We need a lens block for the new 1:1 wafer stepper: the housing and glass that send the pattern on a mask out to a concave mirror and back onto the wafer. Customers run 100 mm wafers and old 101.6 mm square masks, with fields of 10 x 10 and 7 x 21 mm, in mercury light of 400 to 450 nm. The mask slides in at one end and must travel 30 mm either way from centred. The whole wafer steps past the back. Keep every part at least 0.5 mm off both. We'll build about 40 a year.

Some things are fixed. The frame has three M8 bolts: one 50.5 mm from the mask end on the centre line, two at 131.5 mm and 80 mm apart. Its purge nozzle needs a 10.4 mm hole on the centre line at 21 mm. The wafer runs parallel to the frame face, 132 mm off it, and the chuck has half a millimetre of focus either way. The mask guide wants a 4 mm pin between two M4s, 40 mm apart, on each side, 119 mm across. The mirror tube fits a 112 mm spigot, with three M4s and a 4 mm pin on a 101 mm circle; its length and end angle can be cut to suit you. Stay within 210 mm long, 140 mm high and 4.5 kg.

At build we must be able to shift the lens 0.3 mm each way against the mirror and level the image to 5 µm at the ends of the long field, then lock both. The glass has to survive 15 g in shipping and come out for service without scrapping the housing. It lives in clean room air at 20 to 23 °C, so no grease, paint or zinc. Aim for under €3,000 a set for the metalwork, glass aside, with no big spend up front.

# The design

**Getting a whole wafer past the lens**

The light goes out to the mirror and returns through the same glass, which suits a 1:1 image. If mask and wafer both faced the flat back of the lens, they would share one plane with their fields side by side. A 101.6 mm mask and a 100 mm wafer would overlap. So I put two fold prisms on the flat, one either side of the axis, and send the two planes apart.

The fold angle decides the layout. The path through each prism is 26.8 mm and the working gap 1.79 mm, so each plane lies 28.6 mm from the centre of the flat. The lens rim has a radius of 35.5 mm and starts 34.5 mm further along the axis. With a 90 degree fold, the wafer plane runs parallel to the axis at 28.6 mm and cuts through the lens. Leaning it by 10 degrees gives (28.6 + 34.5 sin 10) / cos 10 = 35.1 mm at the rim, still inside the glass. At 15 degrees it is 38.9 mm, which leaves room for a thin metal cell. I take 15 degrees, so the prisms fold by 75.

The wafer must run parallel to the frame, so the optical axis lies aslant in the block. The tube's end can be cut to match.

One glass cannot correct colour from 400 to 450 nm, so the lens is a cemented pair: an SF2 meniscus and a KF6 plano-convex lens, with LaKN7 prisms. The radii are 74.95 and 35 mm. Their centres lie 27.3 and 25.0 mm behind the flat, close to the unfolded field at 28.6 mm, so rays from the field meet both curves nearly square. The exact prescription has to be proved on the first set of glass.

**The block around the mask and wafer**

Height comes from the mask: 101.6 mm, 4.7 mm each side for the guide's rails, and two 8 mm walls make 127 mm. Those walls also carry the guide's M4 and pin holes, with 2 mm of metal either side. Depth comes from the wafer: 131 mm puts the back 1.1 mm under its plane. The bay is open at the mask end and along the back, so the wafer prism can come to 0.7 mm under the back face. The body is 180 mm long, and a 6 mm collar forms the tube's spigot.

I compare a casting, a bolted box and a solid block. A casting needs a pattern, and all its working faces would still be machined. A box puts joints between the frame face, lens and mirror. At 40 a year I mill from solid 6061-T6. The aluminium pieces make up about 3.2 kg of the 3.8 kg total; in cast iron, at 2.7 times the density, they alone would weigh over 8 kg.

Milling asks for 12 mm corner radii in the bay, so that a stout cutter reaches 95 mm down. Most of the stock is cut away, so the block is stress relieved before finishing. The slanted pad, the 90 mm register and the cell's four M4 holes are cut in one tilted set-up, which keeps the lens square to its seat. Black anodising cuts stray light without paint; fits and threads are masked.

At 15 g the product pulls with 3.8 x 9.81 x 15 = 560 N. The single M8 has only the 8 mm front wall to hold in. Even if it took everything, half of a 7.2 mm thread cylinder 8 mm long is 90 mm², or about 6 MPa. That is low for this alloy, but the bolt's preload is far larger. A tightening torque that 8 mm of aluminium thread can bear has to be worked out before release.

**A cell that can be moved once and locked**

Seating the glass straight in the block would save a part, but would put a fine bore deep in a slanted pocket and leave nothing to adjust. I use a turned cell. Its 89.97 mm spigot centres in the register, and its flange bolts to the pad.

A threaded focus barrel could do the mirror distance, but it is set only once and would need locking. A stainless shim, lapped to between 1.6 and 2.4 mm around a nominal 2, gives 0.4 mm each way and cannot drift. It is a horseshoe, because a full ring of the same width would stand out past the back face.

Levelling is a roll of the cell about its axis. Two M3 set screws, 54 mm apart, push on the flange's edge. One turn in on one and out on the other is 1 mm over 54 mm, or 18.5 mrad. Five degrees of key is 0.26 mrad. Both prisms turn against a fixed mask and wafer, so the focus at the end of a 21 mm field moves by about 2 x 10.5 x 0.26 = 5.5 µm, and the nearest such step is within 3 µm. The 5 mm flange holes on M4 screws allow half a degree each way. The four M4s then lock it.

The flange is cut to 91 mm across and the barrel has a 15 degree cone, both to clear mask and wafer.

**Holding glass without twisting it**

The glass weighs 0.54 kg, so 15 g asks for 80 N. It sits on a lip in a 71 mm bore with 0.05 mm total play. Glass and aluminium differ by about 15 millionths per degree, so 3 degrees changes that fit by only 3 µm. A 2.5 mm dowel in a rim notch keys the prisms.

A threaded ring would be the usual way to press on the glass, but it would turn on the rubber and drag the lens against its key. My retainer is a sleeve that goes straight in and stops metal to metal on the cell's end, drawn down by four M3 screws. It squeezes a 2 mm FKM O-ring by about 0.4 mm, a fifth of its cord. I expect 300 to 430 N from that, still to be tested.

Cell and retainer are turned in 6061-T6 and black anodised, with their critical faces cut in one chucking. The shim is laser cut, ground and lapped. Glass is made to order by an optical shop; the O-ring, dowel, screws and washers are standard sizes, the metal ones stainless.

**Putting it together**

1. Cement the plano-convex lens into the meniscus, then both prisms to the flat, ridges in line with the notch.
2. Press the dowel into the cell and bring in the glass from the spigot end, prisms first, until the notch finds the dowel.
3. Add the O-ring and retainer and draw its screws down crosswise.
4. Measure the loaded cell and the block, lap the shim and lay it on the pad.
5. Lower the cell in through the bay, run in the M4s loosely, trim the roll, tighten and check again.

**Check against the brief**

- Length, height and mass: met, at 186 of 210 mm, 127 of 140 mm and 3.8 of 4.5 kg.
- Wafer plane: met. It lies 132.1 mm off the frame; the shim's range shifts it by 0.1 mm, within the chuck's focus.
- 0.5 mm clearance: met. The wafer passes 1.1 mm from the back, or 1.0 mm with the thinnest shim. The planes of mask and wafer pass 1.26 mm from the flange, or about 0.8 mm with the thickest shim and full roll.
- Mask travel of 30 mm: met. At the inner end the mask stops more than 7 mm short of the shim.
- Frame, nozzle, guide and tube interfaces: met as given, with the M8s at 50.5 and 131.5 mm, the nozzle's hole at 21 mm, the guide's pins 119 mm across and the spigot at 112 mm.
- Mirror adjustment: met, 0.4 mm each way where 0.3 is asked.
- Levelling to 5 µm: the screws can set it within 3 µm; whether it holds through tightening is to be tested.
- 1:1 image, both fields and the light band: to be tested. I estimate a beam 63 mm wide at the meniscus, in a 66.5 mm opening, and 86.4 mm where the axis leaves the collar, in 89 mm. The passage runs 12 mm further on the frame side, where the same beam grows to about 89 mm and has no room left. In the retainer's 72 mm mouth it is about 71 mm. The rays have to be traced, and the passage opened out at that end, clear of the tube's M4.
- 15 g: to be tested with the O-ring's real force.
- Service: met. Four screws free the cell once the trim screws are backed off, but the roll must be trimmed again afterwards.
- Clean room: met. There is no grease, paint or zinc.
- €3,000: not costed. Milling from solid, without patterns or dies, and keeping the lens fits on a small turned part serve it, but the metalwork still has to be quoted.

Some weak spots stay open. The working gap leaves no room for a guard over the wafer prism, which lies only 0.7 mm under the back, so the block must never be stood on its back. It needs a removable cover for shipping and handling, which isn't in the model yet. Masks wider than 101.6 mm do not fit between the rails. The dowel is gripped by only 2.1 mm of wall, which is why nothing may twist the glass; that grip must be proved in the 15 g test, or the wall thickened there.

design.py (build123d, millimetres) builds the pieces and their assembly, and ends with product, the parts list, where each made piece names the folder of its shop programs. Its other words: bodies: what moves as one, the first standing still; joins: how the copies of a body hold; order: each copy with the way it comes from, and how far; stands: false if it is held, hung or bolted down; mounted: what a wall, door or bench holds; part_of: the larger machine; yearly: how many are made in a year; spec: the ratings, loads, sizes and flows of such a product.

FILE: design.py
"""Stepper lens block: a cemented doublet with two fold prisms, in a cell that lies aslant in a hollow block.

Light comes in at the open end and goes out and back through the collar; the wafer steps past the back face.
"""
from math import cos, radians, sqrt, tan

from build123d import *


# Block; lengths run from its open end
LENGTH, DEPTH, HEIGHT = 180, 131, 127
EDGE, BREAK, LEAD_IN = 0.8, 0.3, 0.5
PORT_D, PORT_X = 10.4, 21
MOUNT_D, MOUNT_PITCH, MOUNT_CORE, MOUNT_SINK = 8, 1.25, 6.8, 8.2  # ISO M8 x 1.25, for the machine's bolts
MOUNT_X, PAIR_X, PAIR_SPAN = 50.5, 131.5, 80
MOUNTS = [(MOUNT_X, 0), (PAIR_X, PAIR_SPAN / 2), (PAIR_X, -PAIR_SPAN / 2)]
MOUNT_TAPPED, MOUNT_DRILLED = 16, 20
WALL, PORT_WALL = 8, 4.5
BAY_W, BAY_DEPTH, MOUTH_DEPTH, BAY_R = 111, 95, 36, 12  # open to the back; a 101.6 reticle slides in
PASSAGE_D, REGISTER_D, REGISTER_DEPTH = 89, 90, 5  # way to the mirror; H7 register for the cell
PAD_L, PAD_W = 148, 110  # slanted face that the cell is screwed to
COLLAR_D, COLLAR_PROUD = 112, 6  # h7; it centres the machine's mirror tube

# Screws of the cell, ISO 4762 M4 x 16 on ISO 7089 washers; its holes leave half a degree of trim
SCREW_D, SCREW_L, HEAD_D, KEY_AF = 4, 16, 7, 3
SCREW_PITCH, SCREW_CORE, SCREW_TAPPED, SCREW_DRILLED = 0.7, 3.3, 10, 13
SCREW_CLEAR, WASHER_BORE, WASHER_D, WASHER_T = 5, 4.3, 9, 0.8
SCREW_SPAN = 75
SCREWS = [at.position for at in GridLocations(SCREW_SPAN, SCREW_SPAN, 2, 2)]

# Screws of the retainer, ISO 4762 M3 x 8
SMALL_D, SMALL_L, SMALL_HEAD_D, SMALL_KEY_AF = 3, 8, 5.5, 2.5
SMALL_PITCH, SMALL_CORE, SMALL_TAPPED, SMALL_DRILLED, SMALL_CLEAR = 0.5, 2.5, 6.5, 8.5, 3.4
SMALL_SPAN = 58
SMALL_SCREWS = [at.position for at in GridLocations(SMALL_SPAN, SMALL_SPAN, 2, 2)]

# Trim screws, ISO 4026 M3 x 12; they turn the cell by its flange and take up the spigot's play
TRIM_L, TRIM_KEY_AF, TRIM_KEY_DEPTH, TRIM_SPAN = 12, 1.5, 2, 54

# M4 and 4 H7 holes (y, z) for the machine's mirror tube, in the collar, and reticle guide, in the open end
DATUM_D, DATUM_CORE, DATUM_REAMED, DATUM_DRILLED = 4, 3.8, 8, 10
TUBE_CIRCLE, TUBE_COUNT = 101, 3
TUBE_SCREWS = [Vector(-TUBE_CIRCLE / 2, 0).rotate(Axis.Z, 360 * i / TUBE_COUNT) for i in range(TUBE_COUNT)]
TUBE_DATUMS = [Vector(0, TUBE_CIRCLE / 2)]
GUIDE_Y, GUIDE_SPAN = 25, 40
GUIDE_DATUMS = [Vector(GUIDE_Y, side * (HEIGHT + BAY_W) / 4) for side in (1, -1)]
GUIDE_SCREWS = [at + Vector(side * GUIDE_SPAN / 2, 0) for at in GUIDE_DATUMS for side in (1, -1)]

# Glass; reticle and wafer stand 1.79 off the prisms, the machine's mirror 189.32 off the meniscus
OUTER_R, INNER_R = 74.95, 35
MENISCUS_T, PLANO_T, PRISM_PATH = 37.6, 10.02, 26.8
PLANO_D, MENISCUS_BACK_D, TAPER, BEVEL = 46, 50, 12, 0.3
RIM_PLAY, RIM_Z, RIM_LAND, RIM_BEVEL = 0.05, 2.1, 2.2, 0.4  # the land is too short to wedge in the seat
STEP_HEIGHT = 34.5  # from the doublet's flat to the ground step that it sits on
TILT = 15  # of the reticle and wafer planes to the optical axis
PRISM_W, PRISM_GAP, PRISM_ROOT_R = 33, 0.1, 2
CEMENT = 0.02  # each film of optical cement is drawn as a gap
OUTER_CENTRE = PLANO_T + MENISCUS_T - OUTER_R - STEP_HEIGHT

# Dowel, ISO 2338 2.5 x 6; it keys the glass by a notch in the rim, in line with the prisms' ridges
DOWEL_D, DOWEL_L, DOWEL_PRESS, DOWEL_CORE, DOWEL_FROM = 2.5, 6, 2.48, 2.3, 34.1
SPOT_FACE_D, SPOT_FACE_AT = 5, 37.6
NOTCH_W, NOTCH_R, NOTCH_FROM = DOWEL_D + 0.04, 0.4, 33.6

# Lens seat, with Z along the optical axis, which leaves through the middle of the collar's face
SEAT_TO_BACK = 36.5  # the wafer prism lies 0.7 under the back face, the wafer 1.1 outside it
SEAT_Y = DEPTH / 2 - SEAT_TO_BACK
SEAT = Pos(LENGTH + COLLAR_PROUD - SEAT_Y / tan(radians(TILT)), SEAT_Y) * Rot(0, 0, -TILT) * Plane.YZ.location

# Cell; heights run from the lens seat
PAD_Z = 37
SHIM_T, SHIM_BORE, SHIM_W, SHIM_GAP, SHIM_R = 2, 91, 108, 50, 12  # lapped to between 1.6 and 2.4, to suit the glass
FLANGE_D, FLANGE_W, FLANGE_H, FLANGE_T, FLANGE_TOP = 118, 91, 100, 5.5, PAD_Z - SHIM_T
FLANGE_Z = FLANGE_TOP - FLANGE_T
NOSE_D, BARREL_D, SPIGOT_D, SPIGOT_L = 74, 84, REGISTER_D - 0.03, 6
CELL_TOP = FLANGE_TOP + SPIGOT_L
LIP_D, LIP_T, SEAT_D, SEAT_DEPTH, MOUTH_D, FUNNEL = 65.5, 2, 71, 9, 76, 15
CONE_TOP = (BARREL_D - NOSE_D) / 2 / tan(radians(TILT)) - LIP_T
FUNNEL_TOP = SEAT_DEPTH + (MOUTH_D - SEAT_D) / 2 / tan(radians(FUNNEL))
TRIMS = [SEAT * Pos(side * TRIM_SPAN / 2, -FLANGE_H / 2, FLANGE_Z + FLANGE_T / 2) * Rot(90, 0, 0) for side in (1, -1)]

# Retainer; it goes in without turning, stops on the cell's end and presses the glass through the O-ring
RETAINER_Z, RETAINER_BORE, RETAINER_FLARE = 6.4, 66.5, 72
PILOT_D, PILOT_L, SLEEVE_D, SLEEVE_L = SEAT_D - 0.15, 4, MOUTH_D - 0.5, CELL_TOP - RETAINER_Z
SLEEVE_FROM = PILOT_L + (SLEEVE_D - PILOT_D) / 2 / tan(radians(FUNNEL))
BRIM_D, BRIM_T = 88, 3
RETAINER_L = SLEEVE_L + BRIM_T
GLARE_D, GLARE_W, GLARE_Z, GLARE_PITCH, GLARE_COUNT = 71.5, 2.5, 13, 5, 3  # grooves against stray light
ORING_BORE, CORD, SQUEEZE = 67, 2, 0.2  # a spring for the glass, centred by the seat's bore; it seals nothing
ORING_R = (ORING_BORE + CORD) / 2
ORING_Z = RETAINER_Z - CORD * (1 - SQUEEZE) / 2

ON_BASE = (Align.CENTER, Align.CENTER, Align.MIN)


def bay(front_wall):
    """Centre, length, width and corner radius of a pocket that leaves this wall and runs out at the back."""
    return (front_wall + 2 * BAY_R) / 2, DEPTH - front_wall + 2 * BAY_R, BAY_W, BAY_R


def make_block():
    """It lies along X, with the middle of its open end at the origin."""
    pad = Plane(SEAT * Pos(0, 0, PAD_Z) * Rot(180, 0, 0))
    collar_face = Plane.YZ.offset(LENGTH + COLLAR_PROUD)
    open_end = Plane((0, 0, 0), x_dir=(0, 1, 0), z_dir=(-1, 0, 0))
    with BuildPart() as block:
        Box(LENGTH, DEPTH, HEIGHT, align=(Align.MIN, Align.CENTER, Align.CENTER))
        chamfer(block.edges().filter_by(Axis.X), EDGE)
        chamfer(block.faces().filter_by(Axis.X).edges(), EDGE)
        with Locations(Plane.YZ.offset(LENGTH)):
            Cylinder(COLLAR_D / 2, COLLAR_PROUD, align=ON_BASE)
        chamfer(block.edges().group_by(Axis.X)[-1], EDGE)
        for (centre, *outline), depth in ((bay(WALL), BAY_DEPTH), (bay(PORT_WALL), MOUTH_DEPTH)):
            with BuildSketch(Plane.YZ), Locations((centre, 0)):
                RectangleRounded(*outline)
            extrude(amount=depth, mode=Mode.SUBTRACT)
        with BuildSketch(pad):
            RectangleRounded(PAD_L, PAD_W, BAY_R)
        extrude(amount=BAY_DEPTH, mode=Mode.SUBTRACT)
        with Locations(pad):
            Hole(PASSAGE_D / 2)
            CounterSinkHole(REGISTER_D / 2, REGISTER_D / 2 + LEAD_IN, REGISTER_DEPTH, 90)
        for face, places in ((pad, SCREWS), (collar_face, TUBE_SCREWS), (open_end, GUIDE_SCREWS)):
            with Locations(face), Locations(*places):
                CounterBoreHole(SCREW_CORE / 2, SCREW_D / 2, SCREW_TAPPED, SCREW_DRILLED)
        for face, places in ((collar_face, TUBE_DATUMS), (open_end, GUIDE_DATUMS)):
            with Locations(face), Locations(*places):
                CounterBoreHole(DATUM_CORE / 2, DATUM_D / 2, DATUM_REAMED, DATUM_DRILLED)
        with Locations(*TRIMS):
            Cylinder(SMALL_D / 2, (HEIGHT - FLANGE_H) / 2, align=ON_BASE, mode=Mode.SUBTRACT)
        with Locations(Plane.XZ.offset(DEPTH / 2)):
            with Locations((PORT_X, 0)):
                Hole(PORT_D / 2, WALL)
            with Locations(*MOUNTS):
                Hole(MOUNT_CORE / 2, MOUNT_DRILLED)
                CounterSinkHole(MOUNT_D / 2, MOUNT_SINK / 2, MOUNT_TAPPED, 90)
    return block.part


def make_cell():
    """Its cone and the sides of its flange clear the wafer at +X and the reticle at -X."""
    with BuildPart() as cell:
        with BuildSketch(Plane.XZ) as section:
            Polygon((LIP_D / 2, -LIP_T), (NOSE_D / 2, -LIP_T), (BARREL_D / 2, CONE_TOP), (BARREL_D / 2, FLANGE_Z),
                    (FLANGE_D / 2, FLANGE_Z), (FLANGE_D / 2, FLANGE_TOP), (SPIGOT_D / 2, FLANGE_TOP),
                    (SPIGOT_D / 2, CELL_TOP), (MOUTH_D / 2, CELL_TOP), (MOUTH_D / 2, FUNNEL_TOP),
                    (SEAT_D / 2, SEAT_DEPTH), (SEAT_D / 2, 0), (LIP_D / 2, 0), align=None)
            lip, _, nose, *_, rim = section.vertices().group_by(Axis.X)
            chamfer(lip + nose + rim, BREAK)
            chamfer(section.vertices().group_by(Axis.Y)[-1].sort_by(Axis.X)[0], LEAD_IN)
            chamfer(section.vertices().group_by(Axis.Y)[-1].sort_by(Axis.X)[-1], EDGE)
        revolve(axis=Axis.Z)
        with BuildSketch(Plane.XY.offset(FLANGE_Z)):
            Circle(FLANGE_D)
            Rectangle(FLANGE_W, FLANGE_H, mode=Mode.SUBTRACT)
            with Locations(*SCREWS):
                Circle(SCREW_CLEAR / 2)
        extrude(amount=FLANGE_T, mode=Mode.SUBTRACT)
        with Locations((0, 0, CELL_TOP)), Locations(*SMALL_SCREWS):
            CounterBoreHole(SMALL_CORE / 2, SMALL_D / 2, SMALL_TAPPED, SMALL_DRILLED)
        with Locations(Plane((0, SPOT_FACE_AT, RIM_Z), z_dir=(0, 1, 0))):
            Cylinder(SPOT_FACE_D / 2, DOWEL_L, align=ON_BASE, mode=Mode.SUBTRACT)
            Hole(DOWEL_PRESS / 2, DOWEL_L)
    return cell.part


def make_retainer():
    with BuildPart() as retainer:
        with BuildSketch(Plane.XZ) as section:
            Polygon((RETAINER_BORE / 2, 0), (PILOT_D / 2, 0), (PILOT_D / 2, PILOT_L), (SLEEVE_D / 2, SLEEVE_FROM),
                    (SLEEVE_D / 2, SLEEVE_L), (BRIM_D / 2, SLEEVE_L), (BRIM_D / 2, RETAINER_L),
                    (RETAINER_FLARE / 2, RETAINER_L), (RETAINER_BORE / 2, PILOT_L), align=None)
            corners = section.vertices()
            chamfer(corners.group_by(Axis.Y)[0] + corners.group_by(Axis.X)[-1], BREAK)
        revolve(axis=Axis.Z)
        with Locations(*[(0, 0, GLARE_Z + i * GLARE_PITCH) for i in range(GLARE_COUNT)]):
            Cylinder(GLARE_D / 2, GLARE_W, align=ON_BASE, mode=Mode.SUBTRACT)
        with Locations(*SMALL_SCREWS):
            Hole(SMALL_CLEAR / 2)
    return retainer.part


def make_shim():
    """A horseshoe, open toward the wafer; the walls beside the pad keep it square."""
    with BuildPart() as shim:
        with BuildSketch():
            with Locations((FLANGE_W / 2, 0)):
                RectangleRounded((FLANGE_W + SHIM_W) / 2, SHIM_W, SHIM_R, align=(Align.MAX, Align.CENTER))
                Rectangle(FLANGE_W, SHIM_GAP, mode=Mode.SUBTRACT)
            Circle(SHIM_BORE / 2, mode=Mode.SUBTRACT)
            with Locations(*SCREWS):
                Circle(SCREW_CLEAR / 2, mode=Mode.SUBTRACT)
        extrude(amount=SHIM_T)
    return shim.part


def make_meniscus():
    """Its ground step lies on z = 0; the cone below clears the reticle and the wafer."""
    rim_r, hollow_r, back_r = (SEAT_D - RIM_PLAY) / 2, PLANO_D / 2, MENISCUS_BACK_D / 2
    edge_r, hollow_z = rim_r - RIM_BEVEL, PLANO_T - STEP_HEIGHT
    back_z = hollow_z - INNER_R + sqrt(INNER_R ** 2 - hollow_r ** 2)
    edge_z = OUTER_CENTRE + sqrt(OUTER_R ** 2 - edge_r ** 2)
    with BuildPart() as lens:
        with BuildSketch(Plane.XZ) as section:
            with BuildLine():
                axis = Line((0, hollow_z + MENISCUS_T), (0, hollow_z))
                ground = Polyline((hollow_r, back_z), (back_r, back_z), (back_r - back_z * tan(radians(TAPER)), 0),
                                  (edge_r, 0), (rim_r, RIM_Z - RIM_LAND / 2), (rim_r, RIM_Z + RIM_LAND / 2),
                                  (edge_r, edge_z))
                RadiusArc(axis @ 1, ground @ 0, INNER_R)
                RadiusArc(axis @ 0, ground @ 1, OUTER_R)
            make_face()
            chamfer(section.vertices().group_by(Axis.Y)[0].sort_by(Axis.X)[-1], BEVEL)
        revolve(axis=Axis.Z)
        with BuildSketch(), Locations((0, NOTCH_FROM)):
            RectangleRounded(NOTCH_W, DOWEL_L, NOTCH_R, align=(Align.CENTER, Align.MIN))
        extrude(amount=SEAT_DEPTH, mode=Mode.SUBTRACT)
    return lens.part


def make_plano_convex_lens():
    with BuildPart() as lens:
        Cylinder(PLANO_D / 2, INNER_R, align=ON_BASE)
        chamfer(lens.edges().group_by(Axis.Z)[0], BEVEL)
        with Locations((0, 0, PLANO_T - INNER_R)):
            Sphere(INNER_R, mode=Mode.INTERSECT)
    return lens.part


def make_prism():
    """Its cemented face lies on z = 0 and its ridge along Y; a conical bevel keeps that face within the lens."""
    fold, foot_r = 90 - TILT, (PLANO_D - PRISM_GAP) / 2 - BEVEL
    outward = Vector(1, 0).rotate(Axis.Z, -TILT)
    tip = Vector(0, -PRISM_PATH / cos(radians(fold / 2))).rotate(Axis.Z, fold / 2)
    root = outward * (PLANO_D / 2 * cos(radians(TILT)))
    with BuildPart() as prism:
        with BuildSketch(Plane.XZ) as section:
            Polygon((0, 0), tip, outward * PRISM_PATH, root, (PLANO_D / 2, 0), align=None)
            ridge, *_, heel = section.vertices().sort_by(Axis.X)
            chamfer([ridge, heel, section.vertices().sort_by(Axis.Y)[0]], BEVEL)
            fillet(section.vertices().sort_by_distance(root)[0], PRISM_ROOT_R)
        extrude(amount=PRISM_W / 2, both=True)
        chamfer(prism.faces().filter_by(Axis.Y).edges(), BEVEL / 2)
        with Locations(Rot(180, 0, 180)):
            Cone(foot_r, foot_r + PRISM_PATH, PRISM_PATH, align=ON_BASE, mode=Mode.INTERSECT)
    return prism.part


def make_o_ring():
    # Drawn round, as it is before glass and retainer squeeze it
    with BuildPart() as ring:
        Torus(ORING_R, CORD / 2)
    return ring.part


def make_screw(d=SCREW_D, length=SCREW_L, head_d=HEAD_D, key_af=KEY_AF):
    with BuildPart() as screw:
        Cylinder(head_d / 2, d, align=ON_BASE)
        with BuildSketch():
            Circle(d / 2)
        extrude(amount=-length)
        levels = screw.edges().group_by(Axis.Z)
        chamfer(levels[0] + levels[-1], d / 10)
        with BuildSketch(Plane.XY.offset(d)):
            RegularPolygon(key_af / 2, 6, major_radius=False)
        extrude(amount=-d / 2, mode=Mode.SUBTRACT)
    return screw.part


def make_retainer_screw():
    return make_screw(SMALL_D, SMALL_L, SMALL_HEAD_D, SMALL_KEY_AF)


def make_trim_screw():
    with BuildPart() as screw:
        with BuildSketch():
            Circle(SMALL_D / 2)
        extrude(amount=-TRIM_L)
        chamfer(screw.edges().group_by(Axis.Z)[0], SMALL_D / 10)
        with BuildSketch():
            RegularPolygon(TRIM_KEY_AF / 2, 6, major_radius=False)
        extrude(amount=-TRIM_KEY_DEPTH, mode=Mode.SUBTRACT)
    return screw.part


def make_washer():
    with BuildPart() as washer:
        Cylinder(WASHER_D / 2, WASHER_T, align=ON_BASE)
        Hole(WASHER_BORE / 2)
    return washer.part


def make_dowel():
    with BuildPart() as dowel:
        Cylinder(DOWEL_D / 2, DOWEL_L, align=ON_BASE)
        chamfer(dowel.edges().filter_by(GeomType.CIRCLE), DOWEL_D / 10)
    return dowel.part


if __name__ == "__main__":
    middle = Pos(0, 0, HEIGHT / 2)
    seat = middle * SEAT
    flat = seat * Pos(0, 0, -STEP_HEIGHT - CEMENT)
    heads, brim = seat * Pos(0, 0, FLANGE_Z - WASHER_T), seat * Pos(0, 0, CELL_TOP + BRIM_T)
    prism, washer = make_prism(), make_washer()
    screw, retainer_screw, trim_screw = make_screw(), make_retainer_screw(), make_trim_screw()
    assembly = Compound(children=[
        middle * make_block(),  # Block-1
        seat * make_cell(),  # Cell-1
        seat * Pos(0, 0, FLANGE_TOP) * make_shim(),  # Shim-1
        seat * Pos(0, 0, RETAINER_Z) * make_retainer(),  # Retainer-1
        seat * Pos(0, 0, ORING_Z) * make_o_ring(),  # O-ring-1
        seat * make_meniscus(),  # Meniscus lens-1
        flat * make_plano_convex_lens(),  # Plano-convex lens-1
        *[flat * Rot(0, 0, turn) * Pos(PRISM_GAP / 2, 0, -CEMENT) * prism for turn in (0, 180)],  # Prism
        seat * Pos(0, DOWEL_FROM, RIM_Z) * Rot(-90, 0, 0) * make_dowel(),  # Dowel-1
        *[heads * Pos(at) * washer for at in SCREWS],  # Washer
        *[heads * Pos(at) * Rot(180, 0, 0) * screw for at in SCREWS],  # Screw
        *[brim * Pos(at) * retainer_screw for at in SMALL_SCREWS],  # Retainer screw
        *[middle * tip * Pos(0, 0, TRIM_L) * trim_screw for tip in TRIMS],  # Trim screw
    ])

ALUMINIUM, STAINLESS, BLACK = "aluminium 6061-T6", "stainless steel 304", "black anodised aluminium"
BRIGHT = {"material": STAINLESS, "finish": "stainless steel"}
MIRROR_SIDE = Vector(1, 0, 0).rotate(Axis.Z, -TILT)
BAY_SIDE = -MIRROR_SIDE


def copies(piece, places):
    return [f"{piece}-{i + 1}" for i in range(len(places))]


product = {
    "name": "Stepper lens block",
    "yearly": 40,
    "part_of": "wafer stepper",
    "stands": False,  # in use it hangs from the machine by its three M8 holes
    "mounted": ["Block-1"],
    "pieces": {
        "Block": {"folder": "block", "material": ALUMINIUM, "finish": BLACK},
        "Cell": {"folder": "cell", "material": ALUMINIUM, "finish": BLACK},
        "Retainer": {"folder": "retainer", "material": ALUMINIUM, "finish": BLACK},
        "Shim": {"folder": "shim", **BRIGHT},
        # The glass is made to order by an optical shop
        "Meniscus lens": {"bought": f"meniscus lens SF2, {SEAT_D} dia, R{OUTER_R} / R{INNER_R}, notched, coated",
                          "material": "glass", "finish": "clear", "grams": 432},
        "Plano-convex lens": {"bought": f"plano-convex lens KF6, {PLANO_D} dia, R{INNER_R}",
                              "material": "glass", "finish": "clear", "grams": 26},
        "Prism": {"bought": f"{90 - TILT} degree fold prism LaKN7, {PRISM_W} wide, coated",
                  "material": "glass", "finish": "clear", "grams": 43},
        "O-ring": {"bought": f"ORING {ORING_BORE}x{CORD}", "material": "rubber FKM"},
        "Dowel": {"bought": f"ISO2338 {DOWEL_D}x{DOWEL_L}", **BRIGHT},
        "Washer": {"bought": f"ISO7089 M{SCREW_D}", **BRIGHT},
        "Screw": {"bought": f"ISO4762 M{SCREW_D}x{SCREW_L}", **BRIGHT},
        "Retainer screw": {"bought": f"ISO4762 M{SMALL_D}x{SMALL_L}", **BRIGHT},
        "Trim screw": {"bought": f"ISO4026 M{SMALL_D}x{TRIM_L}", **BRIGHT},
    },
    "bodies": {"block": ["Block-1"]},
    "joins": [  # glue is optical cement; the meniscus is keyed by the dowel and pressed onto its seat by the O-ring
        ["Plano-convex lens-1", "Meniscus lens-1", "glue"],
        ["Prism-1", "Plano-convex lens-1", "glue"],
        ["Prism-2", "Plano-convex lens-1", "glue"],
        ["Dowel-1", "Cell-1", "press"],
    ],
    "order": [
        {"put": ["Block-1"]},
        {"put": ["Shim-1"], "from": BAY_SIDE, "travel": 135},
        {"group": "glass", "steps": [
            {"put": ["Meniscus lens-1"]},
            {"put": ["Plano-convex lens-1"], "from": BAY_SIDE, "travel": 20},
            {"put": ["Prism-1"], "from": BAY_SIDE, "travel": 20},
            {"put": ["Prism-2"], "from": BAY_SIDE, "travel": 20}]},
        {"group": "cell", "steps": [
            {"put": ["Cell-1"]},
            {"put": ["Dowel-1"], "from": [0, 0, 1], "travel": 20},
            {"put": ["@glass"], "from": MIRROR_SIDE, "travel": 110},
            {"put": ["O-ring-1"], "from": MIRROR_SIDE, "travel": 40},
            {"put": ["Retainer-1"], "from": MIRROR_SIDE, "travel": 40},
            {"put": copies("Retainer screw", SMALL_SCREWS), "from": MIRROR_SIDE, "travel": 15}]},
        {"put": ["@cell"], "from": BAY_SIDE, "travel": 140},
        {"put": copies("Washer", SCREWS), "from": BAY_SIDE, "travel": 130},
        {"put": copies("Screw", SCREWS), "from": BAY_SIDE, "travel": 140},
        {"put": copies("Trim screw", TRIMS), "from": [0, 0, -1], "travel": 20},
    ],
    "spec": {
        "size": [LENGTH + COLLAR_PROUD, DEPTH, HEIGHT],
        "grams": 3780,
        "wafer": 100,
        "range_c": [20, 23],
        "mates": [*[["Block-1", "M8", [x, -DEPTH / 2, HEIGHT / 2 + z], [0, -1, 0]] for x, z in MOUNTS],
                  ["Block-1", f"spigot {COLLAR_D}", [LENGTH, 0, HEIGHT / 2], [1, 0, 0]],
                  *[["Block-1", "M4", [x, at.X, HEIGHT / 2 + at.Y], [way, 0, 0]]
                    for x, way, places in ((LENGTH + COLLAR_PROUD, 1, TUBE_SCREWS), (0, -1, GUIDE_SCREWS))
                    for at in places]],
        "loads": [{"on": "Meniscus lens-1", "newtons": 90, "way": way}
                  for way in (MIRROR_SIDE, BAY_SIDE, [0, 0, -1])],
    },
}
